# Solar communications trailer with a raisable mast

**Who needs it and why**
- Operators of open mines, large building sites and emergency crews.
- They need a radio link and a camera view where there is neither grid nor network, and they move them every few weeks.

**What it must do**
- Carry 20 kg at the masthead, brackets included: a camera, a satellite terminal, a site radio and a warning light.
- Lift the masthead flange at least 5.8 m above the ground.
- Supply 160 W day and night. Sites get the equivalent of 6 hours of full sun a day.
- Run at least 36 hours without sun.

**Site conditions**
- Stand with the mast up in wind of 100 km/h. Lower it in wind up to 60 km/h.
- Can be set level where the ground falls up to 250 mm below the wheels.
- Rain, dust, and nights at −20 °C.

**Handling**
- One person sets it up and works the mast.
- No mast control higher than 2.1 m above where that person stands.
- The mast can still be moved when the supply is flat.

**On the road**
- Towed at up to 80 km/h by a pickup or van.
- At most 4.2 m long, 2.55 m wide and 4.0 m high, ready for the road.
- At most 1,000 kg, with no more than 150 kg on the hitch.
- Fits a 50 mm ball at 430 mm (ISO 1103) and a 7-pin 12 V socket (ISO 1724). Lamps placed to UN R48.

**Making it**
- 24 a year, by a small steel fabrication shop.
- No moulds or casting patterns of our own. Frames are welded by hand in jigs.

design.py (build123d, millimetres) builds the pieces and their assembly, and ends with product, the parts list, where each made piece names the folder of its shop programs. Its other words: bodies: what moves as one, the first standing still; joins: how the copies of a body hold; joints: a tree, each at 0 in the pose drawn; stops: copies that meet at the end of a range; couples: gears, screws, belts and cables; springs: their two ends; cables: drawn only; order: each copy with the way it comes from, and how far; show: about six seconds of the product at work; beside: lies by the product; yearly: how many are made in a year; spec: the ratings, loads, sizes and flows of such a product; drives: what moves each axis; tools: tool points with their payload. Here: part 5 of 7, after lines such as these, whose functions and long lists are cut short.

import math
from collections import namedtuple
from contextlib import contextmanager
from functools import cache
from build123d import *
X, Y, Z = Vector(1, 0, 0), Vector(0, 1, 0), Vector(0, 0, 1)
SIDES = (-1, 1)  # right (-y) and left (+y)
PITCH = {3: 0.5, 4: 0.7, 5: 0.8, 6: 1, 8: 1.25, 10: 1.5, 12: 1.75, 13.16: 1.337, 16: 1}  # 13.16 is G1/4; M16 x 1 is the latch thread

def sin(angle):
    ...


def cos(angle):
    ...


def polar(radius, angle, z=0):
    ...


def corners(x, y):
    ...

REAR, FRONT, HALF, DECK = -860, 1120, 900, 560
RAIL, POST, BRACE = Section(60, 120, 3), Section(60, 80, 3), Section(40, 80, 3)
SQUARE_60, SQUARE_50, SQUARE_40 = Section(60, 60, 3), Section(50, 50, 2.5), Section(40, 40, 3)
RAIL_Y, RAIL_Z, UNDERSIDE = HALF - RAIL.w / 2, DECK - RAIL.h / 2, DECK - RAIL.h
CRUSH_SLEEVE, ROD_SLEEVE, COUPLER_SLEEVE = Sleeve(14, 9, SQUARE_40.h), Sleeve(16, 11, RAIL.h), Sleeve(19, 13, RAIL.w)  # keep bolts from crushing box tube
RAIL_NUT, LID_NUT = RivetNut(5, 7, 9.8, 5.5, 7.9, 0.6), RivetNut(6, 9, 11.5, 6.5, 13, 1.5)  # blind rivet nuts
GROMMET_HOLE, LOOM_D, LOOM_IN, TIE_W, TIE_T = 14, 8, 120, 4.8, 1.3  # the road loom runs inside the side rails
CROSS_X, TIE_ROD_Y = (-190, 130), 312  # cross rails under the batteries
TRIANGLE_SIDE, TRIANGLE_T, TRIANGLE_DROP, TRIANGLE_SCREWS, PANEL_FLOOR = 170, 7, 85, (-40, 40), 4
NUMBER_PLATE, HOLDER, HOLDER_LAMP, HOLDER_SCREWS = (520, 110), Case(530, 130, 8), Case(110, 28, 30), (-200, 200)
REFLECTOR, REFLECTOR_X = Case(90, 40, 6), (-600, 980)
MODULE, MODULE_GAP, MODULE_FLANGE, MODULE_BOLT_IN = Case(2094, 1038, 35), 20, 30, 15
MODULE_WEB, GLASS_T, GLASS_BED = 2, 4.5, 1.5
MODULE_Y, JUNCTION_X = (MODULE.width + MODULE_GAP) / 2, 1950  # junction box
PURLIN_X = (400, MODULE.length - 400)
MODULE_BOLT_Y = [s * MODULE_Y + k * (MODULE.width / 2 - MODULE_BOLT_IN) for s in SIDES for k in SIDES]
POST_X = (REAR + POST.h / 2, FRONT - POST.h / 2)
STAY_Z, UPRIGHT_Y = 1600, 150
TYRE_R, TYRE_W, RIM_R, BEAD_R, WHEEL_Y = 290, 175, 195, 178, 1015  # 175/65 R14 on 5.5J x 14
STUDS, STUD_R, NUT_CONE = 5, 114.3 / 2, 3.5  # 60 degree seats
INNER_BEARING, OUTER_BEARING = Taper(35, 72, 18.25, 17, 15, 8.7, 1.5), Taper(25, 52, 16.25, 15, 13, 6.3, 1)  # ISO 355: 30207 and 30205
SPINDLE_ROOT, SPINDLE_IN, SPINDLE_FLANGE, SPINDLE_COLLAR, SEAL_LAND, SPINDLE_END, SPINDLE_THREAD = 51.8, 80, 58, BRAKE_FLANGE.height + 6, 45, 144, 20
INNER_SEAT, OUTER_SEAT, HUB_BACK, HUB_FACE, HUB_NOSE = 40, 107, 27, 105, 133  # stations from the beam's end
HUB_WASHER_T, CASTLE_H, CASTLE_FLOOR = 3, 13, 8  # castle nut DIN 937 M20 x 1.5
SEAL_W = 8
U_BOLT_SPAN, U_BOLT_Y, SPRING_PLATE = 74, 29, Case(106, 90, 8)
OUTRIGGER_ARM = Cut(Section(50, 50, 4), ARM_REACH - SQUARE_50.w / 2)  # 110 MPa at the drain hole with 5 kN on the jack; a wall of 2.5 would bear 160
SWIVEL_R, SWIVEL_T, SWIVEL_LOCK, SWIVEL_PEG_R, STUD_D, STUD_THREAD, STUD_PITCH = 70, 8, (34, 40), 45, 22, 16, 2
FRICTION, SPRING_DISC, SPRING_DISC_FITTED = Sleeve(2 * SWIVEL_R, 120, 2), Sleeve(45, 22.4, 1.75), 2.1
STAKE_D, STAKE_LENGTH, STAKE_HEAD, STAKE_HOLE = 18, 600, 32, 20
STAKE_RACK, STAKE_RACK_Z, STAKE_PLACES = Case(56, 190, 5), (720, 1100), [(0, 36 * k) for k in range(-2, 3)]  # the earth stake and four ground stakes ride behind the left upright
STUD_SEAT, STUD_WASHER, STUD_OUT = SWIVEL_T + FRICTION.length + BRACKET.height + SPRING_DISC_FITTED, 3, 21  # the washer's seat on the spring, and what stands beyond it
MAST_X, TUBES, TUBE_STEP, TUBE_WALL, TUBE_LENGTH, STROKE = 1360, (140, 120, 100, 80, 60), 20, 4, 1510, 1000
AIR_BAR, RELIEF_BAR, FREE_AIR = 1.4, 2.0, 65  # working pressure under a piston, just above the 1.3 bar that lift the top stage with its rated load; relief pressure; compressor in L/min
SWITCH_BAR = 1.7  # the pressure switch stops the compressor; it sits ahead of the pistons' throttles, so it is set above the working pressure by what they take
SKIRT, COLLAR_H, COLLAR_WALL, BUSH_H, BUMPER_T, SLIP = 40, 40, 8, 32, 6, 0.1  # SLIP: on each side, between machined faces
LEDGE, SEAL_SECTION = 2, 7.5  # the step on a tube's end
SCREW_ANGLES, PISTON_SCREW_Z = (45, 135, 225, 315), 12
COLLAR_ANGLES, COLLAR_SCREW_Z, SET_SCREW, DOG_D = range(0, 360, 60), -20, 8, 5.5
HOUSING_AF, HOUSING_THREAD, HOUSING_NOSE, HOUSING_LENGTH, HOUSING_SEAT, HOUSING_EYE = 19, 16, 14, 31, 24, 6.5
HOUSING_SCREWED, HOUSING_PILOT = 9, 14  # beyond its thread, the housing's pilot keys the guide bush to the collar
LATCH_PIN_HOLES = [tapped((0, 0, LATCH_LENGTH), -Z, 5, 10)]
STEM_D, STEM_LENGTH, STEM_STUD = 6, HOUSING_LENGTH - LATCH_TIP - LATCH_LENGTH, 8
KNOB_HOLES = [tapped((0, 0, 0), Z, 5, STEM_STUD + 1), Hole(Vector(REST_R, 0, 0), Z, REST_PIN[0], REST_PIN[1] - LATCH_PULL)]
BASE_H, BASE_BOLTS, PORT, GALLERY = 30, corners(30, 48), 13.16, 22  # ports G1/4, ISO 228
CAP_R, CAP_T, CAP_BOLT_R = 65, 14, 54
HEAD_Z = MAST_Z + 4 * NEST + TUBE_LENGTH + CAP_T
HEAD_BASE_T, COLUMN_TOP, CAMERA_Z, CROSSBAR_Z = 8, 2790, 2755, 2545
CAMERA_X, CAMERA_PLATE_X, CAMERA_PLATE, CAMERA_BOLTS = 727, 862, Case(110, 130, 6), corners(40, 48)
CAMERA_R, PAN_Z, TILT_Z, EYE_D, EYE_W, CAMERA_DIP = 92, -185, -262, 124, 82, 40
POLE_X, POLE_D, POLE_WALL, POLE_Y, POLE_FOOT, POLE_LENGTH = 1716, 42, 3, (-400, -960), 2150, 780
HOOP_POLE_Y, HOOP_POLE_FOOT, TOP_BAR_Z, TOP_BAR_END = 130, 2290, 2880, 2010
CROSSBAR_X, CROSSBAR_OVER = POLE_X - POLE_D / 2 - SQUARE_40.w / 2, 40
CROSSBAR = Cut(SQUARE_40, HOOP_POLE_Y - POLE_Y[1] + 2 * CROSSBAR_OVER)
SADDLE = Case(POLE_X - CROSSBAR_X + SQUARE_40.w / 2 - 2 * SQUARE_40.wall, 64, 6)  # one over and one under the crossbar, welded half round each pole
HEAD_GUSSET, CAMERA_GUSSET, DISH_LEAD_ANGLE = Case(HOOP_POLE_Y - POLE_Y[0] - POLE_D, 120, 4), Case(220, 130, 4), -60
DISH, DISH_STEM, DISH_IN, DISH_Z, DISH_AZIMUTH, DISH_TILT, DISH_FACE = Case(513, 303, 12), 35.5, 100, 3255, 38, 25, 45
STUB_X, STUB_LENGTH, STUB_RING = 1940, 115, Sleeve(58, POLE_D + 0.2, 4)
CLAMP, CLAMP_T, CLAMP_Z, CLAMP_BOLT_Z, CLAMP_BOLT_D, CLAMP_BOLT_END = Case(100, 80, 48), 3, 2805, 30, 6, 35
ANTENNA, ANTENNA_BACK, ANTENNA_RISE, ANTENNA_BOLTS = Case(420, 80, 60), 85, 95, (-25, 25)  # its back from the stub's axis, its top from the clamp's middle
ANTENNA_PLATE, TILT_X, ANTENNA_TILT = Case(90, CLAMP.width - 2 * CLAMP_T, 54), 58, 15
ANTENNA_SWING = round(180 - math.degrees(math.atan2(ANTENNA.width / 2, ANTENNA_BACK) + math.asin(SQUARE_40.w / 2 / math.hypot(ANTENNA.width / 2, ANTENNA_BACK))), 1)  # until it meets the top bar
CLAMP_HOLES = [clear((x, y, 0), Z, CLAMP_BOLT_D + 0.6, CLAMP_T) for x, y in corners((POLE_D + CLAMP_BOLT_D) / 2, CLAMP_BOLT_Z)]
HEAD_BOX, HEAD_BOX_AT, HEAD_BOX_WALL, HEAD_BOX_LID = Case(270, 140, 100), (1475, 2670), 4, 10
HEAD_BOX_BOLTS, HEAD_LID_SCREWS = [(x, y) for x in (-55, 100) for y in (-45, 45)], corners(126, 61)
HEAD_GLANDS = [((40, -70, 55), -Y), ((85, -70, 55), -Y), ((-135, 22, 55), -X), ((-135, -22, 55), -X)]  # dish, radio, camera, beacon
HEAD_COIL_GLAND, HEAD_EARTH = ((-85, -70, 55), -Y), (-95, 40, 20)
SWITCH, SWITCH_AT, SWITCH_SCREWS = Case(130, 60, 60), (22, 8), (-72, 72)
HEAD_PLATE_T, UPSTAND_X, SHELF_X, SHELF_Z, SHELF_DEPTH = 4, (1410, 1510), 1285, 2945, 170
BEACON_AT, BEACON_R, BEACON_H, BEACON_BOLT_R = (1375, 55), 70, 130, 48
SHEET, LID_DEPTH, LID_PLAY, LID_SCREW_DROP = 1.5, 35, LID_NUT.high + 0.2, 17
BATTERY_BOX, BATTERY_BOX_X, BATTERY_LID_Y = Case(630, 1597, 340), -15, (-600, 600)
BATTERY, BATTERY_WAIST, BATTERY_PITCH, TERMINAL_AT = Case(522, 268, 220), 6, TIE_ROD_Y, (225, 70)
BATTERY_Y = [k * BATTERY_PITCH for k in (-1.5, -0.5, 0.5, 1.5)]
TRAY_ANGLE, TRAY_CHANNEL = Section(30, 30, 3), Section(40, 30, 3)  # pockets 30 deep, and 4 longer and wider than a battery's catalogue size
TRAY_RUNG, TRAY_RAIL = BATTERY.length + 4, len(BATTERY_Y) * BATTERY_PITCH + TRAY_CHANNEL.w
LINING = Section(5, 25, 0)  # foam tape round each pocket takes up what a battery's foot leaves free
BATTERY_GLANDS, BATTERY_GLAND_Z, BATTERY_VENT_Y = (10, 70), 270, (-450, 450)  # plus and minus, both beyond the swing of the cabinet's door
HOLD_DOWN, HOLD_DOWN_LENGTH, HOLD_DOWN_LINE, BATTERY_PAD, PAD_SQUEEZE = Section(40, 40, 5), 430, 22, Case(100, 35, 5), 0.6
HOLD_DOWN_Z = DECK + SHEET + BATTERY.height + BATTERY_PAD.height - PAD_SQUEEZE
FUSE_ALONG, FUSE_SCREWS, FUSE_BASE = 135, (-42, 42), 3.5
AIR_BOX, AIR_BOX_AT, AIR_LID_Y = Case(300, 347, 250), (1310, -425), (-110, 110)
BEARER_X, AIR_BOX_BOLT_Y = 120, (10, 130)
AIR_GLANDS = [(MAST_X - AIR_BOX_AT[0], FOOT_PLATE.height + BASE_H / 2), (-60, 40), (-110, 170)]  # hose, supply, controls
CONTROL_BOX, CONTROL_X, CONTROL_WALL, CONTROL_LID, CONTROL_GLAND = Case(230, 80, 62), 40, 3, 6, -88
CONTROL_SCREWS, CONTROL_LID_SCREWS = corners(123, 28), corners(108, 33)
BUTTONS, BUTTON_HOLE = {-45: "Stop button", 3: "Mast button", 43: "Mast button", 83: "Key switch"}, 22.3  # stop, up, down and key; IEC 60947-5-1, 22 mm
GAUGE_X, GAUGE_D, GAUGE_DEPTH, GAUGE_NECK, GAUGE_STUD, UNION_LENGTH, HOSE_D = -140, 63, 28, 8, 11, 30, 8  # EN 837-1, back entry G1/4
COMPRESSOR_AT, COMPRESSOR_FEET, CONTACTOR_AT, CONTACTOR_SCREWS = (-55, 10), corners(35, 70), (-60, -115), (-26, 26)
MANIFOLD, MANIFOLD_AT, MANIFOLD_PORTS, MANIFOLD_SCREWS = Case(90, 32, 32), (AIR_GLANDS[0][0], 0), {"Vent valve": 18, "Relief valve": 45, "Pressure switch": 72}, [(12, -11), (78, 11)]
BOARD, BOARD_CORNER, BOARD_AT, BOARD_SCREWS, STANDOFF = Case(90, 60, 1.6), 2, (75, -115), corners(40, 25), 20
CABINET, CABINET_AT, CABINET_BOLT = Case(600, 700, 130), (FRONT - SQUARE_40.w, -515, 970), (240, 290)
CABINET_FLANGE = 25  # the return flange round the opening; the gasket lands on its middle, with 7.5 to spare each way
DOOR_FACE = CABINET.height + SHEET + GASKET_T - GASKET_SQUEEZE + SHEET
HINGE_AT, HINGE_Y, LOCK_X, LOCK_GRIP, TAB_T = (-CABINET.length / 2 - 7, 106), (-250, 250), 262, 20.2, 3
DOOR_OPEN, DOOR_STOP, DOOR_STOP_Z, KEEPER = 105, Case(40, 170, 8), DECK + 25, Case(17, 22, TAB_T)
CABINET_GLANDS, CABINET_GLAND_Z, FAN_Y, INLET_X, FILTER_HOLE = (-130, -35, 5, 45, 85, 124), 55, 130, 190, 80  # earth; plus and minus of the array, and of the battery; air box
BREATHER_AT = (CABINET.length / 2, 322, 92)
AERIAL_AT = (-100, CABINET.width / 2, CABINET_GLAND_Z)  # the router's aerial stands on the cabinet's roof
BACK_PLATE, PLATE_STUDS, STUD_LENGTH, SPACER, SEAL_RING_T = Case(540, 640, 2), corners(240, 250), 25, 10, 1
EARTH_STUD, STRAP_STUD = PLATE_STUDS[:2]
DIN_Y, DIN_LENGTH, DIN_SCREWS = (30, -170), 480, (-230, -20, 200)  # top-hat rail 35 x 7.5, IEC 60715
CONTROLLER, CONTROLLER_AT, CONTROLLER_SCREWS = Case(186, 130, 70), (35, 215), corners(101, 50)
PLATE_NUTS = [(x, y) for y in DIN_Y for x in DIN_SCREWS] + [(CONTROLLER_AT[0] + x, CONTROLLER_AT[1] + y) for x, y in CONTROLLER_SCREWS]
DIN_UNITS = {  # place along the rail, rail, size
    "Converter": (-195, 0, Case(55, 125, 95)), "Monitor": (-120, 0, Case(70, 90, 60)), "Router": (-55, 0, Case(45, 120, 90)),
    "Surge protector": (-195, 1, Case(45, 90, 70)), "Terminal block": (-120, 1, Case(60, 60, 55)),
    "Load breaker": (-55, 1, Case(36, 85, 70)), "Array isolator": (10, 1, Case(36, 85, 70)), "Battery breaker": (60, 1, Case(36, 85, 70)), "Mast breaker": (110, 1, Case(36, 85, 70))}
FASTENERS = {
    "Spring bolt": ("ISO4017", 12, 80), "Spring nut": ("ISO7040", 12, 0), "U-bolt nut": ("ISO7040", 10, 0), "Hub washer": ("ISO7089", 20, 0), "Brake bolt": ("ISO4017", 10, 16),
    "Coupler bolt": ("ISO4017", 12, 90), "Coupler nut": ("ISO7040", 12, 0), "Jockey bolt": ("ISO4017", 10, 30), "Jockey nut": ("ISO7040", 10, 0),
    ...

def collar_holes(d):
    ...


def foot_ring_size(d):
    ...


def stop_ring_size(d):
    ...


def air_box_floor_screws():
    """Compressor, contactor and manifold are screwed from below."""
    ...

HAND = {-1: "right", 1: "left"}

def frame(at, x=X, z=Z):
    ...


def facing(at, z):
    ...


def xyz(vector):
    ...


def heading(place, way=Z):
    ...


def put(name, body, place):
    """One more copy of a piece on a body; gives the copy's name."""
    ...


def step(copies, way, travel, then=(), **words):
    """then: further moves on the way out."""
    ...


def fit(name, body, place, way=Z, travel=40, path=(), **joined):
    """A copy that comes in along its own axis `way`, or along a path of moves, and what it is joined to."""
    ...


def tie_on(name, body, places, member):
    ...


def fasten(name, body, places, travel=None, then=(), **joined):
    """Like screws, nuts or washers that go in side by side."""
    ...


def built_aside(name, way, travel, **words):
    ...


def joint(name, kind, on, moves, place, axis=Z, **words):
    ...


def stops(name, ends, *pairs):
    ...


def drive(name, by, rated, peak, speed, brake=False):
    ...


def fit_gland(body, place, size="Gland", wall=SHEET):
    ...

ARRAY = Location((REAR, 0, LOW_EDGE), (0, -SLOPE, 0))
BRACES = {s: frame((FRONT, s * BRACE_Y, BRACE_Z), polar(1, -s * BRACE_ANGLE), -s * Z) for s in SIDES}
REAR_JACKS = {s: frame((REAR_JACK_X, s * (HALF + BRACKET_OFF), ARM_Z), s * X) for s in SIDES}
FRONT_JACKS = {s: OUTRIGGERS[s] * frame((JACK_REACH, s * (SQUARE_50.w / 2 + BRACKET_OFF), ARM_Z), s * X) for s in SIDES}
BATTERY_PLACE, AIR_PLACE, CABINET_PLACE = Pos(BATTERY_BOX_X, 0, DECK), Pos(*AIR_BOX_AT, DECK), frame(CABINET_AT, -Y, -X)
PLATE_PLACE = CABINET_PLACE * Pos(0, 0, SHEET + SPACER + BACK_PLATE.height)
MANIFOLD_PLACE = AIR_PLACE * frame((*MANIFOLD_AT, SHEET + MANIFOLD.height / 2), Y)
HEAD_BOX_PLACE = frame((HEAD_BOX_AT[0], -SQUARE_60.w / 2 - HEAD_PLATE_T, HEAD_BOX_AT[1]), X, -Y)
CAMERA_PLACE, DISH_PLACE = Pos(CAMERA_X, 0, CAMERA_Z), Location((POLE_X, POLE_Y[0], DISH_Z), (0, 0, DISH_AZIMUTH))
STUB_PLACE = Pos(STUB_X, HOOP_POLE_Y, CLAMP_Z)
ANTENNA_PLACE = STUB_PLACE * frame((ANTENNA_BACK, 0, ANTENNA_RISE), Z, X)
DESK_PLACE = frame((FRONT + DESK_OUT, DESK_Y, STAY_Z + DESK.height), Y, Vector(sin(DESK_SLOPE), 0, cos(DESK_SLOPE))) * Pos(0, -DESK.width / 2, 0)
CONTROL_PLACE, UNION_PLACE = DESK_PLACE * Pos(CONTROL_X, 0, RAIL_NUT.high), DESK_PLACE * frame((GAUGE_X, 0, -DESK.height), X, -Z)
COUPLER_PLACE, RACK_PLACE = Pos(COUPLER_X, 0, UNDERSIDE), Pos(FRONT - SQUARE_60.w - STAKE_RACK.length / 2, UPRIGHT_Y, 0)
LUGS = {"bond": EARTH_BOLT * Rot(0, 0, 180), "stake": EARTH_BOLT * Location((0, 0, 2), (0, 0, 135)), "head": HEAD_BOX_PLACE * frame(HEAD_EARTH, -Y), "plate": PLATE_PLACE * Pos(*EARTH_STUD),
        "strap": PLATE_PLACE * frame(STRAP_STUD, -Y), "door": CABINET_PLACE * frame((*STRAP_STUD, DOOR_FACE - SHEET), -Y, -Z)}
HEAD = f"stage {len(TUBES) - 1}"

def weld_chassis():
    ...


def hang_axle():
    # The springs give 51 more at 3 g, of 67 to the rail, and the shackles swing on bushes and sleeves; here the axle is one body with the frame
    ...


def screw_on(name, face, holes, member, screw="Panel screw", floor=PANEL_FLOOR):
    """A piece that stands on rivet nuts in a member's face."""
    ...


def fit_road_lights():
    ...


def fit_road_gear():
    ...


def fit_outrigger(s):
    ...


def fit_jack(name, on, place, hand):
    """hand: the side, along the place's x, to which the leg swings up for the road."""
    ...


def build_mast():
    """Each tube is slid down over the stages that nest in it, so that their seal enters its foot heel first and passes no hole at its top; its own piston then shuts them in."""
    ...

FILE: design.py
def build_head():
    half, base = SQUARE_60.w / 2, Pos(MAST_X, 0, HEAD_Z)
    with built_aside("head frame", Z, 60):
        disc = fit("Head base", HEAD, base)
        column = fit("Head column", HEAD, base * frame((0, 0, HEAD_BASE_T), Z, X), X, weld=disc)
        arm = fit("Camera arm", HEAD, frame((MAST_X - half, 0, CAMERA_Z), -X), X, weld=column)
        fit("Camera gusset", HEAD, frame((MAST_X - half, CAMERA_GUSSET.height / 2, CAMERA_Z - SQUARE_50.h / 2), -X, -Y), weld=[column, arm])
        flange = frame((CAMERA_PLATE_X, 0, CAMERA_Z), Y, X)
        fit("Camera plate", HEAD, flange, -Z, weld=arm)
        arm = fit("Front arm", HEAD, Pos(MAST_X + half, 0, CROSSBAR_Z), X, weld=column)
        across = frame((CROSSBAR_X, POLE_Y[1] - CROSSBAR_OVER, CROSSBAR_Z), Y)
        bar = fit("Crossbar", HEAD, across, -Y, weld=arm)
        saddles = {y: [fit("Pole saddle", HEAD, frame((POLE_X, y, CROSSBAR_Z + s * SQUARE_40.h / 2), X, s * Z), weld=bar) for s in SIDES] for y in (*POLE_Y, HOOP_POLE_Y)}
        poles = [fit("Antenna pole", HEAD, frame((POLE_X, y, POLE_FOOT), Z, X), weld=saddles[y]) for y in POLE_Y]
        pole = fit("Radio pole", HEAD, frame((POLE_X, HOOP_POLE_Y, HOOP_POLE_FOOT), Z, X), weld=saddles[HOOP_POLE_Y])
        fit("Head gusset", HEAD, frame((POLE_X + HEAD_GUSSET.height / 2, HOOP_POLE_Y - POLE_D / 2, CROSSBAR_Z + SQUARE_40.h / 2 + SADDLE.height), -Y, -X), -Z, weld=[pole, poles[0]])
        top = fit("Top bar", HEAD, Pos(POLE_X - POLE_D / 2, HOOP_POLE_Y, TOP_BAR_Z), weld=pole)
        stub = fit("Antenna stub", HEAD, frame((STUB_X, HOOP_POLE_Y, TOP_BAR_Z - SQUARE_40.h / 2), -Z, X), X, weld=top)
        fit("Stub ring", HEAD, STUB_PLACE * frame((0, 0, -CLAMP.length / 2), X, -Z), weld=stub)
        fit("Pole plug", HEAD, facing((STUB_X, HOOP_POLE_Y, TOP_BAR_Z - SQUARE_40.h / 2 - STUB_LENGTH), -Z), press=stub)
        plate = fit("Head plate", HEAD, frame(HEAD_BOX_PLACE.position, Z, Y), -Z, 30, weld=column)
        fit("Grommet", HEAD, Pos(*BEACON_AT, SHELF_Z), snap=plate)
        for tube, y, z, out in ((poles[0], POLE_Y[0], POLE_FOOT, -Z), (poles[1], POLE_Y[1], POLE_FOOT, -Z), (poles[1], POLE_Y[1], POLE_FOOT + POLE_LENGTH, Z), (pole, HOOP_POLE_Y, HOOP_POLE_FOOT, -Z)):
            fit("Pole plug", HEAD, facing((POLE_X, y, z), out), press=tube)
        fit("Plug 60", HEAD, Pos(MAST_X, 0, COLUMN_TOP), travel=20, press=column)
        for x, out in ((0, -X), (CROSSBAR.length, X)):
            fit("Plug 40", HEAD, across * facing((x, 0, 0), out), press=bar)
        for x, out in ((POLE_X - POLE_D / 2, -X), (TOP_BAR_END, X)):
            fit("Plug 40", HEAD, facing((x, HOOP_POLE_Y, TOP_BAR_Z), out), press=top)
    fasten("Head bolt", HEAD, [base * Pos(polar(CAP_BOLT_R, a, HEAD_BASE_T)) for a in SCREW_ANGLES], 25)
    box = HEAD_BOX_PLACE
    fit("Head box", HEAD, box)
    fasten("Head box bolt", HEAD, [box * frame((x, y, -HEAD_PLATE_T), X, -Z) for x, y in HEAD_BOX_BOLTS])
    for at, out in HEAD_GLANDS:
        fit_gland(HEAD, box * facing(at, out), wall=0)
    fit_gland(HEAD, box * facing(*HEAD_COIL_GLAND), "Coil gland", 0)
    fit("Earth lug", HEAD, LUGS["head"], travel=100)
    fit("Earth bolt", HEAD, LUGS["head"] * Pos(0, 0, 2), travel=100)
    switch = box * Pos(*SWITCH_AT, 12)
    fit("Network switch", HEAD, switch, travel=100)
    fasten("Switch screw", HEAD, [switch * Pos(x, 0, 2) for x in SWITCH_SCREWS], 100)
    fit("Head box lid", HEAD, box * Pos(0, 0, HEAD_BOX.height))
    fasten("Head lid screw", HEAD, [box * Pos(x, y, HEAD_BOX.height + HEAD_BOX_LID) for x, y in HEAD_LID_SCREWS])
    beacon = Pos(*BEACON_AT, SHELF_Z)
    step([put("Beacon base", HEAD, beacon), put("Beacon lens", HEAD, beacon * Pos(0, 0, 20))], Z, 40)
    fasten("Beacon bolt", HEAD, [beacon * frame(polar(BEACON_BOLT_R, a, -HEAD_PLATE_T), X, -Z) for a in (0, 120, 240)])

    eye = CAMERA_PLACE * frame((0, 0, TILT_Z), X, Vector(0, -cos(CAMERA_DIP), -sin(CAMERA_DIP)))
    housing, yoke, ball = put("Camera housing", HEAD, CAMERA_PLACE), put("Camera yoke", "camera yoke", CAMERA_PLACE), put("Camera eye", "camera eye", eye)
    step([housing, yoke, ball, put("Camera lens", "camera eye", eye)], -X, 40)
    fasten("Camera bolt", HEAD, [flange * Pos(x, y, CAMERA_PLATE.height) for x, y in CAMERA_BOLTS])
    joint("camera pan", "hinge", HEAD, "camera yoke", CAMERA_PLACE * Pos(0, 0, PAN_Z), range=[-180, 180])
    joint("camera tilt", "hinge", "camera yoke", "camera eye", eye, X, range=[-CAMERA_DIP, 90 - CAMERA_DIP])
    drive("camera pan", (housing, yoke), 0.5, 1, 120)
    drive("camera tilt", (yoke, ball), 0.3, 0.6, 80)

    socket = Pos(POLE_X, POLE_Y[0], POLE_FOOT + POLE_LENGTH)
    stem, knuckle, panel = put("Dish stem", HEAD, socket), put("Dish knuckle", "dish knuckle", DISH_PLACE), put("Dish panel", "dish panel", DISH_PLACE * Rot(0, -DISH_TILT, 0))
    step([stem, knuckle, panel], Z, DISH_IN + 20)
    tie_on("Pole tie", HEAD, [frame((POLE_X, POLE_Y[0], CROSSBAR_Z + z), polar(1, DISH_LEAD_ANGLE)) for z in (100, 280)], poles[0])
    for name, s in (("Dish bolt", 1), ("Dish nut", -1)):
        fasten(name, HEAD, [socket * facing((s * POLE_D / 2, 0, -DISH_IN / 2), s * X)])
    joint("dish azimuth", "hinge", HEAD, "dish knuckle", DISH_PLACE, range=[-180, 180])
    joint("dish tilt", "hinge", "dish knuckle", "dish panel", DISH_PLACE, -Y, range=[-DISH_TILT, 60 - DISH_TILT])
    drive("dish azimuth", (stem, knuckle), 5, 8, 10)
    drive("dish tilt", (knuckle, panel), 5, 8, 10)


def fit_antenna():
    clamp, antenna = "antenna clamp", "antenna"
    back, plate_place = STUB_PLACE * frame((POLE_D / 2, 0, 0), Y, X), STUB_PLACE * frame((ANTENNA_BACK, 0, 0), -Y, -X)
    jaw = fit("Antenna clamp", clamp, back, travel=70)
    for s in SIDES:
        fit("Clamp bolt", clamp, STUB_PLACE * Pos(0, 0, s * CLAMP_BOLT_Z), -X, 70)
    fasten("Antenna nut", clamp, [back * Pos(hole.at + Z * CLAMP_T) for hole in CLAMP_HOLES], 60)
    with built_aside(antenna, X, 60):
        radio = fit("Sector antenna", antenna, ANTENNA_PLACE)
        fit_gland(antenna, ANTENNA_PLACE * facing((-ANTENNA.length, 0, ANTENNA.height / 2), -X), wall=0)
        plate = fit("Antenna plate", antenna, plate_place)
        fasten("Antenna bolt", antenna, [plate_place * Pos(0, y, CLAMP_T) for y in ANTENNA_BOLTS], 70)
    for s in SIDES:
        for k in SIDES:
            seat = STUB_PLACE * frame((TILT_X, s * CLAMP.width / 2, k * CLAMP_BOLT_Z), Z, s * Y)
            bolt = fit("Antenna bolt", clamp, seat)
            fit("Antenna nut", clamp, seat * frame((0, 0, -2 * CLAMP_T), X, -Z), path=[Z * 12, -X * (CLAMP.length + 20)])
    joint("antenna azimuth", "hinge", HEAD, clamp, STUB_PLACE, range=[-ANTENNA_SWING, ANTENNA_SWING], holds_by=[jaw, "Antenna stub-1"])
    joint("antenna tilt", "hinge", clamp, antenna, STUB_PLACE * Pos(TILT_X, 0, -CLAMP_BOLT_Z), Y, range=[0, ANTENNA_TILT], holds_by=[plate, jaw])
    stops("antenna azimuth", (-ANTENNA_SWING, ANTENNA_SWING), (radio, "Top bar-1"), (radio, "Top bar-1"))
    stops("antenna tilt", (0, ANTENNA_TILT), (plate, bolt), (plate, bolt))


def bolt_through(name, size, nut, seats):
    """Sleeves that stand on the inside of a box tube's wall, and the nuts on their ends."""
    fasten(name, "frame", seats, size.length + 30)
    fasten(nut, "frame", [seat * Pos(0, 0, size.length) for seat in seats], 30)


def lid_screws(place, size, rows, out):
    """Both walls' places for the lid's screws, that far out from the walls' faces."""
    return [[place * facing((s * (size.length / 2 + out), y, size.height - LID_SCREW_DROP), s * X) for y in rows] for s in SIDES]


def close_box(name, place, size, rows, then=()):
    fit(f"{name} lid", "frame", place * frame((0, 0, size.height + 2 * SHEET), X, -Z), -Z, 60)
    for row in lid_screws(place, size, rows, LID_PLAY + SHEET):
        fasten("Lid screw", "frame", row, 32, then)


def fit_batteries():
    place, size, top = BATTERY_PLACE, BATTERY_BOX, HOLD_DOWN_Z
    with built_aside("battery box", Z, 60):
        box = fit("Battery box", "frame", place)
        for s in SIDES:
            fit("Battery box end", "frame", place * frame((0, s * size.width / 2, 0), -s * X, s * Y), weld=box)
        rails = [fit("Tray rail", "frame", place * frame((s * TRAY_RUNG / 2, s * TRAY_RAIL / 2, SHEET), -s * Y), travel=size.height, weld=box) for s in SIDES]
        rungs = [fit("Tray rung", "frame", place * Pos(-TRAY_RUNG / 2, BATTERY_Y[0] + (k - 0.5) * BATTERY_PITCH, SHEET), travel=size.height, weld=[*rails, box]) for k in range(len(BATTERY_Y) + 1)]
        for row in lid_screws(place, size, BATTERY_LID_Y, 0):
            fasten("Lid nut", "frame", row, stake=box)
        for y in BATTERY_GLANDS:
            fit_gland("frame", place * facing((size.length / 2, y, BATTERY_GLAND_Z), X))
    rods = [(x, s * TIE_ROD_Y) for x in CROSS_X for s in SIDES]
    fasten("Tie rod", "frame", [Pos(x, y, top + 25) for x, y in rods])
    fasten("Floor nut", "frame", [Pos(x, y, DECK + SHEET + TRAY_CHANNEL.wall) for x, y in rods], 270)
    bolt_through("Rod sleeve", ROD_SLEEVE, "Tie rod nut", [frame((x, y, DECK - RAIL.wall), X, -Z) for x, y in rods])
    for y, rung in zip(BATTERY_Y, rungs):
        fit("Pocket lining", "frame", place * Pos(0, y, SHEET + TRAY_CHANNEL.h - LINING.h), travel=size.height, glue=rung)
        fit("Battery", "frame", place * Pos(0, y, SHEET), travel=size.height)
    for k, (x, y) in enumerate(rods, 1):
        middle = frame((x, y, top), Y)
        with built_aside(f"hold-down {k}", Z, 130):
            bar = fit("Hold-down", "frame", middle * Pos(-HOLD_DOWN_LENGTH / 2, -HOLD_DOWN_LINE, 0))
            fasten("Battery pad", "frame", [middle * frame((s * BATTERY_PITCH / 2, 0, 0), X, -Z) for s in SIDES], glue=bar)
    fasten("Tie rod nut", "frame", [Pos(x, y, top + HOLD_DOWN.wall) for x, y in rods], 40)
    holder = frame((CROSS_X[1], FUSE_ALONG - TIE_ROD_Y, top + HOLD_DOWN.wall), Y)
    fit("Fuse holder", "frame", holder)
    fasten("Fuse screw", "frame", [holder * Pos(x, 0, FUSE_BASE) for x in FUSE_SCREWS])
    close_box("Battery box", place, size, BATTERY_LID_Y)


def fit_air_supply():
    place, size = AIR_PLACE, AIR_BOX
    with built_aside("air box", Z, 60):
        box = fit("Air box", "frame", place)
        fit("Air box end", "frame", place * frame((0, -size.width / 2, 0), X, -Y), weld=box)
        wall = place * frame((0, size.width / 2 + SHEET, 0), X, -Y)
        fit("Air box gland end", "frame", wall, -Z, weld=box)
        for row in lid_screws(place, size, AIR_LID_Y, 0):
            fasten("Lid nut", "frame", row, stake=box)
        pillars = [place * Pos(BOARD_AT[0] + x, BOARD_AT[1] + y, 0) for x, y in BOARD_SCREWS]
        fasten("Board standoff", "frame", pillars, press=box)
        for at in AIR_GLANDS:
            fit_gland("frame", wall * frame(at, X, -Z))
        fit("Compressor", "frame", place * Pos(*COMPRESSOR_AT, SHEET), travel=size.height)
        fit("Contactor", "frame", place * Pos(*CONTACTOR_AT, SHEET), travel=size.height)
        with built_aside("manifold", Z, size.height):
            fit("Manifold", "frame", MANIFOLD_PLACE)
            fit("Check valve", "frame", MANIFOLD_PLACE * facing((0, 0, 0), -X))
            fit("Hose fitting", "frame", MANIFOLD_PLACE * facing((MANIFOLD.length, 0, 0), X))
            for name, x in MANIFOLD_PORTS.items():
                fit(name, "frame", MANIFOLD_PLACE * Pos(x, 0, MANIFOLD.height / 2))
        fasten("Floor screw", "frame", [place * frame(at, X, -Z) for at in air_box_floor_screws()])
        fit("Control board", "frame", place * Pos(*BOARD_AT, STANDOFF), travel=size.height)
        fasten("Board screw", "frame", [pillar * Pos(0, 0, STANDOFF + BOARD.height) for pillar in pillars])
    bolts = [(s * BEARER_X, y) for s in SIDES for y in AIR_BOX_BOLT_Y]
    fasten("Air box bolt", "frame", [place * Pos(x, y, SHEET) for x, y in bolts], size.height + 70)
    bolt_through("Crush sleeve", CRUSH_SLEEVE, "Air box nut", [place * frame((x, y, -SQUARE_40.wall), X, -Z) for x, y in bolts])
    close_box("Air box", place, size, AIR_LID_Y, then=[Z * 1200])

def fit_controls():
    fit("Pressure gauge", "frame", DESK_PLACE * Pos(GAUGE_X, 0, 0))
    fit("Gauge union", "frame", UNION_PLACE, path=[Z * 10, Y * 80])
    screw_on("Control box", DESK_PLACE * Pos(CONTROL_X, 0, 0), CONTROL_SCREWS, "Control desk-1")
    fit("Gland", "frame", CONTROL_PLACE * frame((CONTROL_GLAND, 0, 0), X, -Z), path=[Z * 15, Y * 80])
    fit("Gland nut", "frame", CONTROL_PLACE * Pos(CONTROL_GLAND, 0, PANEL_FLOOR), travel=CONTROL_BOX.height)
    cover = CONTROL_PLACE * Pos(0, 0, CONTROL_BOX.height)
    with built_aside("control lid", heading(cover), 60):
        fit("Control box lid", "frame", cover)
        for x, name in BUTTONS.items():
            fit(name, "frame", cover * Pos(x, 0, CONTROL_LID))
            fit("Stop contact" if name == "Stop button" else "Button contact", "frame", cover * frame((x, 0, CONTROL_LID - CONTROL_WALL), X, -Z), travel=20)
    fasten("Panel screw", "frame", [cover * Pos(x, y, CONTROL_LID) for x, y in CONTROL_LID_SCREWS])


def fit_cabinet():
    place, x, y = CABINET_PLACE, CABINET.length / 2, CABINET.width / 2
    hinges, lock = [place * Pos(HINGE_AT[0], along, HINGE_AT[1]) for along in HINGE_Y], place * Pos(LOCK_X, 0, DOOR_FACE)
    with built_aside("cabinet", -X, 60):
        case = fit("Cabinet", "frame", place)
        for hinge in hinges:
            fit("Hinge pin", "frame", hinge, -X, weld=case)
        fasten("Weld stud", "frame", [place * Pos(*at, SHEET) for at in PLATE_STUDS], CABINET.height, weld=case)
        fit("Lock keeper", "frame", place * Pos(x - SHEET - KEEPER.length / 2, 0, DOOR_FACE - LOCK_GRIP), weld=case)
        fit("Cabinet flange", "frame", place * Pos(0, 0, CABINET.height), weld=case)
        for along in CABINET_GLANDS:
            fit_gland("frame", place * facing((along, -y, CABINET_GLAND_Z), -Y))
        fit_gland("frame", place * facing((-x, DIN_Y[1], CABINET_GLAND_Z), -X), "Coil gland")
        for name, at, out in (("Breather", BREATHER_AT, X), ("Aerial", AERIAL_AT, Y)):
            fit(name, "frame", place * facing(at, out))
            fasten("Gland nut", "frame", [place * facing(Vector(at) - out * SHEET, -out)], 2 * CABINET_FLANGE, then=[-Z * CABINET_FLANGE, -X * CABINET.height])
        fit("Filter fan", "frame", place * facing((-x, FAN_Y, CABINET_GLAND_Z), -X), snap=case)
        fit("Inlet filter", "frame", place * facing((INLET_X, -y, CABINET_GLAND_Z), -Y), snap=case)
    bolts = [place * Pos(*at, SHEET) for at in corners(*CABINET_BOLT)]
    fasten("Bonded seal", "frame", bolts, CABINET.height)
    fasten("Cabinet bolt", "frame", [bolt * Pos(0, 0, SEAL_RING_T) for bolt in bolts], CABINET.height + 60)
    bolt_through("Crush sleeve", CRUSH_SLEEVE, "Cabinet nut", [bolt * frame((0, 0, -SHEET - SQUARE_40.wall), X, -Z) for bolt in bolts])
    fasten("Plate spacer", "frame", [place * Pos(*at, SHEET) for at in PLATE_STUDS], CABINET.height)
    with built_aside("back plate", -X, CABINET.height):
        plate = fit("Back plate", "frame", place * Pos(0, 0, SHEET + SPACER))
        fasten("Plate nut", "frame", [place * frame((*at, SHEET + SPACER), X, -Z) for at in PLATE_NUTS], press=plate)
        rails = [fit("DIN rail", "frame", PLATE_PLACE * Pos(0, row, 0)) for row in DIN_Y]
        fasten("Plate screw", "frame", [PLATE_PLACE * Pos(along, row, 1) for row in DIN_Y for along in DIN_SCREWS])
        for name, (along, row, _) in DIN_UNITS.items():
            fit(name, "frame", PLATE_PLACE * Pos(along, DIN_Y[row], 0), snap=rails[row])
        controller = PLATE_PLACE * Pos(*CONTROLLER_AT, 0)
        fit("Charge controller", "frame", controller)
        fasten("Plate screw", "frame", [controller * Pos(*at, 3) for at in CONTROLLER_SCREWS], CONTROLLER.height)
    fasten("Earth lug", "frame", [LUGS["plate"], LUGS["strap"]], CABINET.height)
    fasten("Cabinet nut", "frame", [PLATE_PLACE * Pos(*at, 2 * (at in (EARTH_STUD, STRAP_STUD))) for at in PLATE_STUDS], CABINET.height)
    with built_aside("door", Z, 30, then=(-X * 35, -Y * 1100), turn={"at": xyz(hinges[0].position), "axis": xyz(-Z), "angle": 90}):
        door = fit("Cabinet door", "door", place * frame((0, 0, DOOR_FACE), X, -Z))
        for hinge in hinges:
            fit("Hinge socket", "door", hinge, -X, weld=door)
        fit("Weld stud", "door", LUGS["door"], weld=door)
        fit("Earth lug", "door", LUGS["door"])
        fit("Cabinet nut", "door", LUGS["door"] * Pos(0, 0, 2))
        fit("Door gasket", "door", place * frame((0, 0, DOOR_FACE - SHEET), X, -Z), glue=door)
        barrel, plug = put("Lock barrel", "door", lock), put("Lock plug", "door lock", lock * Rot(0, 0, -90))
        step([barrel, plug], -X, 40)
        fit("Lock nut", "door", lock * frame((0, 0, -SHEET), X, -Z))
        fit("Lock cam", "door lock", lock * Location((0, 0, -LOCK_GRIP), (0, 0, -90)), -Z)
        fit("Cam screw", "door lock", lock * frame((0, 0, -LOCK_GRIP - 2), X, -Z))
    joint("door", "hinge", "frame", "door", hinges[0], -Y, range=[0, DOOR_OPEN], lifts_off=True)
    joint("door lock", "hinge", "door", "door lock", lock, range=[0, 90], holds_by=[plug, barrel])
    stops("door", [DOOR_OPEN], (door, "Door stop-1"))


def stow_stakes():
    for k, at in enumerate(STAKE_PLACES):
        fit("Ground stake" if k else "Earth stake", "frame", RACK_PLACE * Pos(*at, STAKE_RACK_Z[-1]), travel=STAKE_LENGTH + 10, rests=f"Stake rack-{len(STAKE_RACK_Z)}")


def fit_modules():
    for s in SIDES:
        place = ARRAY * Pos(0, s * MODULE_Y, 0)
        parts = [put(name, "frame", place) for name in ("Module frame", "Module sealant", "Module laminate", "Module cells")]
        step([*parts, put("Junction box", "frame", place * Pos(JUNCTION_X, 0, -MODULE_WEB - GLASS_T))], heading(ARRAY), 60)
    for x in PURLIN_X:
        for y in MODULE_BOLT_Y:
            seat, outside = ARRAY * frame((x, y, -MODULE.height - SQUARE_40.wall), X, -Z), math.copysign(MODULE.width + 100, y) - y
            fit("Crush sleeve", "frame", seat, path=[Z * 140, -Y * outside])
            fit("Module bolt", "frame", seat * Pos(0, 0, CRUSH_SLEEVE.length), path=[Z * 140, -Y * outside])
            inward = math.copysign(MODULE_FLANGE, math.copysign(MODULE_Y, y) - y)
            fit("Module nut", "frame", ARRAY * Pos(x, y, MODULE_WEB - MODULE.height), path=[Z * 11, Y * inward, X * 40, -Z * 170, Y * (outside - inward)])


def tie_leads():
    tie_on("Drawbar tie", "frame", [Pos(x, 0, RAIL_Z) for x in (560, 860)], "Drawbar-1")
    tie_on("Brake tie", "frame", [frame((x, 0, RAIL_Z), X, -Z) for x in (1145, 1560, 1900)], "Drawbar-1")
    tie_on("Upright tie", "frame", [frame((FRONT - SQUARE_60.w / 2, -UPRIGHT_Y, z), Z, -X) for z in (900, 1400)], "Upright-1")
    tie_on("Brace tie", "frame", [BRACES[1] * Pos(along, 0, 0) for along in (470, 750, 1030)], "Drawbar brace-2")
    tie_on("Control tie", "frame", [frame((FRONT - SQUARE_60.w / 2, UPRIGHT_Y, z), Z, X) for z in (850, 1300)], "Upright-2")
    tie_on("Rail tie", "frame", [frame((REAR + RAIL.w / 2, s * y, RAIL_Z), Y) for s in SIDES for y in (320, 640)], "Rear rail-1")
    for k, s in enumerate(SIDES, 1):
        tie_on("Rail tie", "frame", [frame((FRONT - RAIL.w / 2, s * y, RAIL_Z), Y, -Z) for y in (250, 560)], f"Front rail-{k}")
        tie_on("Post tie", "frame", [frame((POST_X[0], s * RAIL_Y, 680), Z, X)], f"Rear post-{k}")
        tie_on("Marker tie", "frame", [frame((POST_X[1], s * RAIL_Y, z), Z, s * Y) for z in (800, 1400)], f"Front post-{k}")


weld_chassis()
hang_axle()
fit_road_gear()
fit_road_lights()
for s in SIDES:
    fit_outrigger(s)
    fit_jack(f"{HAND[s]} front", f"{HAND[s]} outrigger", FRONT_JACKS[s], -s)
    fit_jack(f"{HAND[s]} rear", "frame", REAR_JACKS[s], -s)
fit_batteries()
fit_cabinet()
fit_air_supply()
fit_controls()
build_mast()
build_head()
fit_antenna()
stow_stakes()
fit_modules()
tie_leads()
for s in SIDES:
    fit("Chock", "frame", Pos(0, s * WHEEL_Y, 0), X)


# ================================================================ what the pieces are made of, or bought as
RED, BEIGE, GREY, ORANGE = "#b01a18 paint", "#cfc4b0 paint", "#a9adad paint", "#e07a14 paint"
ZINC, ANODISED, BLACK, WHITE = "zinc steel", "#c9cac6 aluminium", "black plastic", "#e6ebf0 plastic"
STEEL, SHEET_STEEL, EXTRUSION, BAR = "mild steel S235", "steel DC01", "aluminium 6063-T6", "aluminium 6061-T6"


def family(name, sizes):
    return [f"{name} {d}" for d in sizes]


MADE = {
    (STEEL, RED): [
        "Side rail", "Rear rail", "Front rail", "Cross rail", "Drawbar", "Drawbar brace", "Long bearer", "Short bearer", "Jockey stub", "Jockey plate", "Foot plate",
        "Rear post", "Front post", "Upright", "Tie beam", "Stay plate", "Stay gusset", "Cabinet rail", "Rafter", "Rafter cap", "Purlin", "Edge rail",
        "Mudguard", "Mudguard back", "Mudguard lip", "Spring hanger", "Shackle block", "Jack bracket", "Quadrant", "Lower lug",
        "Pivot tube", "Heel plate", "Lock plate", "Outrigger arm", "Outrigger strut", "Tray rail", "Tray rung",
        "Hinge pad", "Hinge gusset", "Coupler sleeve", "Door stop", "Tread plate", "Stake rack", "Stirrup", "Control desk", "Rail rib", "Arm rib", "Lamp plate", "Front lamp tab"],
    (SHEET_STEEL, RED): ["Battery box", "Battery box end", "Battery box lid", "Air box", "Air box end", "Air box gland end", "Air box lid"],
    (SHEET_STEEL, BEIGE): ["Cabinet", "Cabinet flange", "Cabinet door", "Lock keeper"],
    (STEEL, "black paint"): ["Axle beam", "Brake flange", "Jack tube", "Coil tray", "Coil hoop"],
    ("structural steel S355", "black paint"): ["Spindle"],
    ("structural steel S355", ZINC): ["Swivel stud"],
    (STEEL, ZINC): ["Shackle", "Spring plate", "Thrust plate", "Gear case", "Swivel plate", "Jack leg", "Jack foot", "Hold-down", "Crush sleeve", "Rod sleeve", "Shackle sleeve"],
    ("steel C45", ZINC): ["Jack crank"],
    ("galvanised steel DX51D", ZINC): ["Back plate"],
    ("stainless steel 304", "stainless steel"): ["Hinge rod", "Latch spring"],
    ("stainless steel 303", "stainless steel"): ["Latch pin", "Latch housing", "Latch stem", "Latch knob"],
    (EXTRUSION, ORANGE): family("Mast tube", TUBES[:1]),
    (EXTRUSION, ANODISED): family("Mast tube", TUBES[1:]),
    (BAR, ANODISED): [*family("Piston", TUBES[1:]), *family("Collar", TUBES[:-1]), "Mast base", "Mast cap", "Manifold"],
    ("acetal (POM)", BLACK): [*family("Guide bush", TUBES[1:]), "Stay ring"],
    ("PTFE", BLACK): family("Wear ring", TUBES[1:]),
    ("phenolic laminate", "dark grey plastic"): ["Friction washer"],
    (BAR, "aluminium"): family("Stop sleeve", TUBES[1:]),
    ("rubber EPDM", "black rubber"): [*family("Bumper", TUBES[1:]), "Battery pad"],
    ("foam", "black rubber"): ["Door gasket"],
    (EXTRUSION, GREY): ["Head column", "Camera arm", "Front arm", "Crossbar", "Antenna pole", "Radio pole", "Top bar", "Antenna stub"],
    ("aluminium 5052-H32", GREY): ["Head base", "Camera plate", "Head gusset", "Camera gusset", "Pole saddle", "Stub ring", "Antenna clamp", "Antenna plate", "Head plate"],
    ("FR4", "green"): ["Control board"]}


def thread(male, d, start, along, length, pitch=None):
    return {"male": male, "d": d, "pitch": pitch or PITCH[d], "from": xyz(start), "to": xyz(Vector(start) + along * length)}


def bought(name, material, finish, grams=None, threads=(), **words):
    return {"bought": name, "material": material, "finish": finish, **({"grams": grams} if grams else {}), **({"threads": list(threads)} if threads else {}), **words}


def fastener_name(standard, d, length):
    return f"{standard} M{d}x{length}" if length else f"{standard} M{d}"


WHEEL_UNIT, MODULE_UNIT = "wheel 5.5J x 14, 5 on 114.3, with tyre 175/65 R14", "solar module 450 W 41 V, 144 half cells, 2094 x 1038 x 35"
JOCKEY_UNIT, SCREW_UNIT, GEAR_UNIT = "heavy jockey wheel 200 x 50, post 48, with self-locking lead screw, 300 kg", "jack's lead screw Tr20 x 4 with end collars and steel nut, self-locking, 9 kN", "mitre gear pair for a jack's gearbox, module 2, 14 teeth, case-hardened"
CAMERA_UNIT, DISH_UNIT = "dome camera with geared pan and tilt motors, on a wall arm, PoE 25 W, IP66", "satellite terminal 513 x 303 with two geared aiming motors, PoE 56 V 75 W"
LOCK_UNIT, BEACON_UNIT, HINGE_UNIT = "cam lock 19 mm, quarter turn with detent", "LED obstruction beacon, red, 12-60 V 5 W", "weld-on lift-off hinge 60 x 12"
COUPLER_UNIT = "overrun coupler for a 50 mm ball and a 60 mm drawbar, 750 to 1300 kg, nose load 150 kg, with ratchet handbrake"
PORT_STUD = [thread(True, PORT, (0, 0, 0), -Z, 7)]
BUTTON_THREAD, CONTACT_THREAD = ([thread(male, 22, (0, 0, 0), way, 14, 1)] for male, way in ((True, -Z), (False, Z)))
BOUGHT = {
    **{name: {"bought": fastener_name(*size)} for name, size in FASTENERS.items()},
    **{f"Foot ring {d}": {"bought": "ORING {}x{}".format(*foot_ring_size(d))} for d in TUBES},
    **{f"Stop ring {d}": {"bought": "ORING {}x{}".format(*stop_ring_size(d))} for d in TUBES[1:]},
    **{f"Lip seal {d}": bought(f"pneumatic piston lip seal, bore {d + TUBE_STEP - 2 * TUBE_WALL}", "rubber NBR", "black rubber") for d in TUBES[1:]},
    **{name: bought(f"blind rivet nut M{size.d}, head {size.head}, sheet 0.5-3, steel", STEEL, ZINC, threads=[thread(False, size.d, (0, 0, -size.behind), Z, size.thread)], set=True)
       for name, size in (("Rivet nut", RAIL_NUT), ("Lid nut", LID_NUT))},
    "Weld stud": bought(f"weld stud ISO 13918 M8 x {STUD_LENGTH}", STEEL, "steel", threads=[thread(True, 8, (0, 0, STUD_LENGTH), -Z, STUD_LENGTH - 2)]),
    "Bonded seal": bought("bonded seal M8, 8.7 x 14 x 1, nitrile", STEEL, ZINC),
    **{f"{member} tie": bought(f"cable tie {TIE_W} x {length}, UV-stabilised nylon", "PA6", BLACK) for member, length in (("Drawbar", 430), ("Brake", 430), ("Rail", 430), ("Brace", 300), ("Upright", 300), ("Control", 300), ("Post", 360), ("Marker", 360), ("Pole", 200))},
    "Leaf spring": bought("trailer leaf spring, 4 leaves 45 x 7, bushed eyes 640 apart, 450 kg", "spring steel", "black paint"),
    "U-bolt": bought("square U-bolt M10 for a 60 mm beam", STEEL, ZINC, threads=[thread(True, 10, (s * U_BOLT_SPAN / 2, 0, 53), -Z, 35) for s in SIDES]),
    **{f"{hand.title()} brake": bought(f"overrun drum brake 200 x 50 on its back plate, auto-reverse, {hand}-hand, 500 kg", STEEL, ZINC, 2400) for hand in HAND.values()},
    "Hub": bought("trailer hub with brake drum 200 x 50, 5 studs M12 x 1.5 on 114.3", "cast iron", "dark grey paint", threads=[thread(True, 12, polar(STUD_R, 360 / STUDS * k, HUB_FACE), Z, 24, 1.5) for k in range(STUDS)]),
    **{f"{seat} {ring}": bought(f"taper roller bearing {size}", "bearing steel 100Cr6", "steel") for seat, size in (("Inner", 30207), ("Outer", 30205)) for ring in ("cup", "cone")},
    "Hub seal": bought(f"shaft seal {SEAL_LAND} x {INNER_BEARING.outer} x {SEAL_W}", "rubber NBR", "black rubber"),
    "Castle nut": bought("castle nut DIN 937 M20 x 1.5", STEEL, ZINC, threads=[thread(False, SPINDLE_THREAD, (0, 0, 0), Z, CASTLE_H, 1.5)]),
    "Split pin": bought("opened split pin ISO1234 4 x 36, in 28 mm castle nut, zinc-plated steel", STEEL, ZINC, set=True),
    "Hub cap": bought("grease cap 52 mm", SHEET_STEEL, ZINC),
    "Rim": bought(WHEEL_UNIT, STEEL, "#e6ebf0 paint", 7200), "Tyre": bought(WHEEL_UNIT, "rubber", "black rubber", 6600),
    "Wheel nut": bought("wheel nut M12 x 1.5, 60 degree cone", STEEL, ZINC, threads=[thread(False, 12, (0, 0, -NUT_CONE), Z, 15 + NUT_CONE, 1.5)]),
    "Chock": bought("wheel chock DIN 76051", "HDPE", "#c01818 plastic", 900),
    "Coupler": bought(COUPLER_UNIT, STEEL, ZINC, 8200), "Handbrake": bought(COUPLER_UNIT, STEEL, ZINC, 700),
    "Drawbar plug": bought(f"ribbed tube plug {RAIL.h} x {RAIL.w} x {RAIL.wall}", "LDPE", BLACK),
    "Arm plug": bought("ribbed tube plug {} x {} x {}".format(*OUTRIGGER_ARM.section), "LDPE", BLACK),
    "Ground stake": bought(f"ground stake {STAKE_D} x {STAKE_LENGTH} with forged head, galvanised", STEEL, ZINC),
    "Earth stake": bought(f"earth stake {STAKE_D} x {STAKE_LENGTH} with clamp for 16 mm2, copper-bonded", STEEL, "copper"),
    "Disc spring": bought("disc spring DIN 2093 B, {} x {} x {}, 3660 N, zinc flake coated".format(*SPRING_DISC), "spring steel", ZINC),
    "Module nut": bought("serrated flange nut M8, class 8, zinc plated, DIN 6923", STEEL, ZINC, threads=[thread(False, 8, (0, 0, 0), Z, 8)]),
    "Road plug": bought("7-pin trailer plug ISO 1724 in its holder", "PA6", BLACK, 130),
    "Tail lamp": bought("LED tail, stop, turn and fog lamp 12 V 5 W, with through terminals", "PC", "#a01010 plastic", 300),
    "Front lamp": bought("LED front position lamp 12 V 1 W, white, with reflector and through terminals", "PC", WHITE, 70),
    "Marker lamp": bought("LED end-outline marker lamp 12 V 1 W, white to the front and red to the rear", "PC", WHITE, 90),
    "Number plate holder": bought("holder for a number plate {} x {}, with LED lamp 12 V 1 W, potted with its two leads".format(*NUMBER_PLATE), "PP", BLACK, 330),
    "Rear triangle": bought("red reflecting triangle, UN R3 class IIIA", "acrylic", "#c01818 plastic"),
    "Side reflector": bought("amber reflector {} x {}, self-adhesive, UN R3 class IA".format(*REFLECTOR), "acrylic", "#e08a14 plastic"),
    "Jockey post": bought(JOCKEY_UNIT, STEEL, ZINC, 2400), "Jockey fork": bought(JOCKEY_UNIT, STEEL, ZINC, 1900), "Jockey crank": bought(JOCKEY_UNIT, STEEL, ZINC, 600),
    "Jockey wheel": bought(JOCKEY_UNIT, STEEL, "#b8b0a8 paint", 700), "Jockey tyre": bought(JOCKEY_UNIT, "rubber", "black rubber", 650),
    "Hinge bush": bought("flanged bush 20 x 23 x 10, bronze", "phosphor bronze", "bronze"),
    "Screw bush": bought("flanged bush 12 x 14 x 8, bronze", "phosphor bronze", "bronze"), "Crank bush": bought("flanged bush 12 x 14 x 3, bronze", "phosphor bronze", "bronze"),
    "Rod pin": bought("spring pin ISO 8752 5 x 50", "spring steel", "blackened steel"), "Gear pin": bought("spring pin ISO 8752 4 x 20", "spring steel", "blackened steel"),
    "Nut pin": bought("spring pin ISO 8752 4 x 40", "spring steel", "blackened steel"), "Rest pin": bought("spring pin ISO 8752 2 x 10", "stainless spring steel 301", "stainless steel"),
    **{name: bought(f"detent pin 10 x {grip} with ring, stainless", "stainless steel 304", "stainless steel") for name, grip in (("Swing lock pin", 25), ("Swivel lock pin", 20))},
    "Rail grommet": bought(f"rubber grommet {LOOM_D} x {GROMMET_HOLE} x {RAIL.wall}", "rubber EPDM", "black rubber"),
    **{f"Plug {section.w}": bought(f"ribbed tube plug {section.w} x {section.h} x {section.wall}", "LDPE", BLACK) for section in (SQUARE_40, SQUARE_50, SQUARE_60)},
    "Pole plug": bought(f"ribbed round tube plug {POLE_D} x {POLE_WALL}", "LDPE", BLACK), "Grommet": bought(f"rubber grommet 7 x {GROMMET_HOLE} x {HEAD_PLATE_T}", "rubber EPDM", "black rubber"),
    "Lead screw": bought(SCREW_UNIT, "steel C45", "steel"), "Leg nut": bought(SCREW_UNIT, STEEL, ZINC),
    **{name: bought("thrust ball bearing 51101", "bearing steel 100Cr6", "steel") for name in ("Thrust race", "Thrust washer")},
    **{name: bought(GEAR_UNIT, "case-hardening steel 16MnCr5", "steel") for name in ("Screw gear", "Crank gear")},
    "Crank grip": bought("push-on handle grip 12 x 80", "TPE", "black rubber"),
    "Collar screw": bought(f"set screw with dog point ISO 4028 M{SET_SCREW} x {COLLAR_WALL + TUBE_WALL}, stainless A2", "stainless steel 304", "stainless steel", threads=[thread(True, SET_SCREW, (0, 0, 0), -Z, COLLAR_WALL)]),
    "Bubble level": bought("round bubble level 60 with flange", "acrylic", "#b8d060 plastic"),
    "Earth lug": bought("cable lug M8 for 16 mm2", "copper", "copper"),
    "Hose fitting": bought("push-in fitting G1/4 for 8 mm hose", "brass C360", "nickel", threads=PORT_STUD),
    "Check valve": bought("push-in check valve G1/4 for 8 mm hose", "brass C360", "nickel", threads=PORT_STUD),
    "Drain cock": bought("drain cock G1/4", "brass C360", "brass", threads=PORT_STUD),
    "Pump valve": bought("tyre valve G1/4 with cap", "brass C360", "brass", threads=PORT_STUD),
    "Relief valve": bought("relief valve G1/4, 2 bar", "brass C360", "brass", threads=PORT_STUD),
    "Pressure switch": bought(f"pressure switch G1/4, opens at {SWITCH_BAR} bar, 24 V 1 A", "brass C360", "brass", 70, PORT_STUD),
    "Pressure gauge": bought(f"pressure gauge {GAUGE_D}, 0 to 2.5 bar, glycerine-filled, back entry G1/4, IP65", "stainless steel 304", "stainless steel", 210, [thread(True, PORT, (0, 0, 0), -Z, GAUGE_STUD)]),
    "Gauge union": bought(f"push-in fitting, female G1/4, for {HOSE_D} mm hose", "brass C360", "nickel", threads=[thread(False, PORT, (0, 0, 0), Z, GAUGE_STUD)]),
    "Control box": bought("flanged push-button box {} x {} x {}, IP66".format(*CONTROL_BOX), "PC", "light grey plastic", threads=[thread(False, 5, (x, y, CONTROL_BOX.height), -Z, 14) for x, y in CONTROL_LID_SCREWS]),
    "Control box lid": bought("push-button box lid with gasket and four holes of 22 mm", "PC", "#e0c020 plastic"),
    "Vent valve": bought("direct-acting solenoid vent valve G1/4, 3 mm seat, shut without current, 24 V 5 W", "brass C360", BLACK, 150, PORT_STUD),
    "Compressor": bought(f"oil-free air compressor 24 V 300 W, {FREE_AIR} L/min, on rubber mounts", "aluminium A380", "dark grey paint", 4300, [thread(False, 5, (x, y, 0), Z, 12) for x, y in COMPRESSOR_FEET]),
    "Contactor": bought("DC motor contactor 80 A, coil 24 V 3 W", "PA6", BLACK, 150, [thread(False, 5, (x, 0, 0), Z, 12) for x in CONTACTOR_SCREWS]),
    "Mast button": bought("push button head 22 mm, momentary, IP66", "PA6", BLACK, 20, BUTTON_THREAD),
    "Key switch": bought("key switch head 22 mm, two positions, key comes out when off, IP66", "PA6", BLACK, 50, BUTTON_THREAD),
    "Stop button": bought("emergency stop head 22 mm, mushroom 40, IP66", "PA6", "#d02018 plastic", 40, BUTTON_THREAD),
    "Button contact": bought("contact block with collar, 1 NO, 24 V 3 A", "PA6", "grey plastic", 25, CONTACT_THREAD),
    "Stop contact": bought("contact block with collar, 1 NC, 24 V 3 A", "PA6", "grey plastic", 25, CONTACT_THREAD),
    **{name: bought(f"cable gland M{d} x 1.5, IP68, {grip}", "PA6", BLACK, threads=[thread(True, d, (0, 0, 0), -Z, 9, 1.5)])
       for name, d, grip in (("Gland", 20, "for 6 to 13 mm"), ("Coil gland", 32, "for 18 to 25 mm, with strain-relief saddle"))},
    **{name: bought(f"gland lock nut M{d} x 1.5", "PA6", BLACK, threads=[thread(False, d, (0, 0, 0), Z, 5, 1.5)]) for name, d in (("Gland nut", 20), ("Coil gland nut", 32))},
    "Pocket lining": bought("self-adhesive EPDM foam tape 25 x 5, 1.6 m", "foam", "black rubber"),
    "Battery": bought("gel battery 12 V 250 Ah", "ABS", "dark grey plastic", 75000),
    "Fuse holder": bought("ignition-protected fuse holder with bolt-down fuse 60 A 32 V", "PA6", BLACK, 90),
    "Hinge pin": bought(HINGE_UNIT, STEEL, BEIGE), "Hinge socket": bought(HINGE_UNIT, STEEL, BEIGE),
    "Lock barrel": bought(LOCK_UNIT, "zinc", "black paint", threads=[thread(True, 19, (0, 0, 0), -Z, 20, 1)]),
    "Lock plug": bought(LOCK_UNIT, "zinc", "black paint", threads=[thread(False, 5, (0, 0, -LOCK_GRIP - 2), Z, 10)]),
    "Lock nut": bought("lock barrel nut M19 x 1", STEEL, ZINC, threads=[thread(False, 19, (0, 0, 0), Z, 3, 1)]), "Lock cam": bought("straight lock cam 30 mm", STEEL, ZINC),
    "Filter fan": bought("snap-in filter fan 24 V 2 W with thermostat, 45 C, IP55", "ABS", "#cfc4b0 plastic", 160), "Inlet filter": bought("snap-in inlet filter 92 x 92, IP55", "ABS", "#cfc4b0 plastic", 50),
    "Plate spacer": bought("spacer sleeve 8.4 x 20 x 10", BAR, "aluminium"), "DIN rail": bought("top-hat rail 35 x 7.5 x 480", SHEET_STEEL, ZINC),
    "Breather": bought("breather plug M20 x 1.5 with membrane, IP68", "PA6", BLACK, threads=[thread(True, 20, (0, 0, 0), -Z, 9, 1.5)]),
    "Aerial": bought("cellular dome antenna 698 to 3800 MHz, 2 x 2, IP67, on a stud M20 x 1.5, with twin coaxial lead", "ASA", WHITE, 300, [thread(True, 20, (0, 0, 0), -Z, 12, 1.5)]),
    "Converter": bought("DC converter 24 V to 56 V 280 W, for DIN rail", "ABS", "grey plastic", 900),
    "Monitor": bought("network power monitor 24 V 2 W, for DIN rail", "ABS", "light grey plastic", 250),
    "Router": bought("cellular router 24 V 6 W, for DIN rail", "ABS", "dark grey plastic", 450),
    "Surge protector": bought("surge protector 56 V for power and Ethernet, with earth foot, for DIN rail", "PA6", "light grey plastic", 200),
    "Terminal block": bought("fused terminal block 24 V 40 A with earth foot, for DIN rail", "PA6", "grey plastic", 180),
    "Load breaker": bought("circuit breaker 2-pole DC 32 A", "PA6", WHITE, 240), "Array isolator": bought("isolator 2-pole DC 250 V 16 A", "PA6", WHITE, 240),
    "Battery breaker": bought("circuit breaker 2-pole DC 50 A", "PA6", WHITE, 240), "Mast breaker": bought("motor circuit breaker 2-pole DC 20 A, curve D", "PA6", WHITE, 240),
    "Charge controller": bought("MPPT charge controller 24 V 40 A, array to 150 V, with 40 A load output and low-voltage cut-off", "aluminium A380", "#2a6cb0 paint", 1400),
    "Module frame": bought(MODULE_UNIT, EXTRUSION, "aluminium", 2400),
    "Module sealant": bought(MODULE_UNIT, "silicone", "white rubber"),
    "Module laminate": bought(MODULE_UNIT, "glass", "#d8dadc paint", 20000), "Module cells": bought(MODULE_UNIT, "glass", "#10161f paint", 900), "Junction box": bought(MODULE_UNIT, "PC", BLACK, 200),
    "Head box": bought("die-cast box 270 x 140 x 100, IP66, tapped to order", "aluminium A380", GREY, 1500, [
        *[thread(False, 5, (x, y, HEAD_BOX.height), -Z, 14) for x, y in HEAD_LID_SCREWS], *[thread(False, 6, (x, y, 0), Z, 11) for x, y in HEAD_BOX_BOLTS],
        *[thread(False, 4, (SWITCH_AT[0] + x, SWITCH_AT[1], 12), -Z, 10) for x in SWITCH_SCREWS], thread(False, 8, HEAD_EARTH, -Z, 16),
        *[thread(False, 20, at, -out, HEAD_BOX_WALL, 1.5) for at, out in HEAD_GLANDS], thread(False, 32, HEAD_COIL_GLAND[0], -HEAD_COIL_GLAND[1], HEAD_BOX_WALL, 1.5)]),
    "Head box lid": bought("die-cast box lid 270 x 140 with gasket", "aluminium A380", GREY, 450),
    "Network switch": bought("5-port PoE switch 56 V 5 W with relay output", "ABS", BLACK, 400),
    "Beacon base": bought(BEACON_UNIT, "ABS", GREY, 300, [thread(False, 5, polar(BEACON_BOLT_R, a), Z, 12) for a in (0, 120, 240)]), "Beacon lens": bought(BEACON_UNIT, "PC", "#c81820 plastic", 250),
    "Sector antenna": bought("sector antenna with radio, 5 GHz, PoE 8 W", "ASA", WHITE, 1100, [
        *[thread(False, 6, (x - ANTENNA_RISE, 0, 0), Z, 15) for x in ANTENNA_BOLTS], thread(False, 20, (-ANTENNA.length, 0, ANTENNA.height / 2), X, 10, 1.5)]),
    "Clamp bolt": bought(f"round U-bolt M{CLAMP_BOLT_D} for a {POLE_D} mm pole, stainless A2", "stainless steel 304", "stainless steel",
                         threads=[thread(True, CLAMP_BOLT_D, (CLAMP_BOLT_END, s * (POLE_D + CLAMP_BOLT_D) / 2, 0), -X, 25) for s in SIDES]),
    "Camera housing": bought(CAMERA_UNIT, "aluminium A380", "#e6ebf0 paint", 2400, [thread(False, 6, (CAMERA_PLATE_X - CAMERA_X, y, z), -X, 10) for y, z in CAMERA_BOLTS]),
    "Camera yoke": bought(CAMERA_UNIT, "PC", WHITE, 700), "Camera eye": bought(CAMERA_UNIT, "PC", BLACK, 600), "Camera lens": bought(CAMERA_UNIT, "glass", "clear", 30),
    "Dish stem": bought(DISH_UNIT, EXTRUSION, GREY, 400), "Dish knuckle": bought(DISH_UNIT, "PA6-GF30", "grey plastic", 500), "Dish panel": bought(DISH_UNIT, "PC", WHITE, 2000)}

PIECES = {name: {"folder": name.lower().replace(" ", "_").replace("-", "_"), "material": material, "finish": finish} for (material, finish), names in MADE.items() for name in names}
PIECES["Latch housing"]["threads"] = [thread(True, HOUSING_THREAD, (0, 0, -2), -Z, HOUSING_SCREWED - 2)]
PIECES["Swivel stud"]["threads"] = [thread(True, STUD_THREAD, (0, 0, STUD_SEAT + STUD_WASHER), Z, STUD_OUT - STUD_WASHER, STUD_PITCH)]
PIECES["Latch stem"]["threads"] = [thread(True, 5, (0, 0, z), way, STEM_STUD - 2) for z, way in ((-2, -Z), (STEM_LENGTH + 2, Z))]
for name, hole in (("Latch pin", LATCH_PIN_HOLES[0]), ("Latch knob", KNOB_HOLES[0])):
    PIECES[name]["threads"] = [thread(False, hole.tap, hole.at, hole.along, hole.thread)]
for d in TUBES[:-1]:
    PIECES[f"Collar {d}"]["threads"] = [thread(False, hole.tap, hole.at, hole.along, COLLAR_WALL + LEDGE) for hole in collar_holes(d) if hole.tap]


# ================================================================ cables and hoses
CABLES, PLUS, MINUS, EARTH = [], "#b02020 rubber", "black rubber", "#8aa820 rubber"
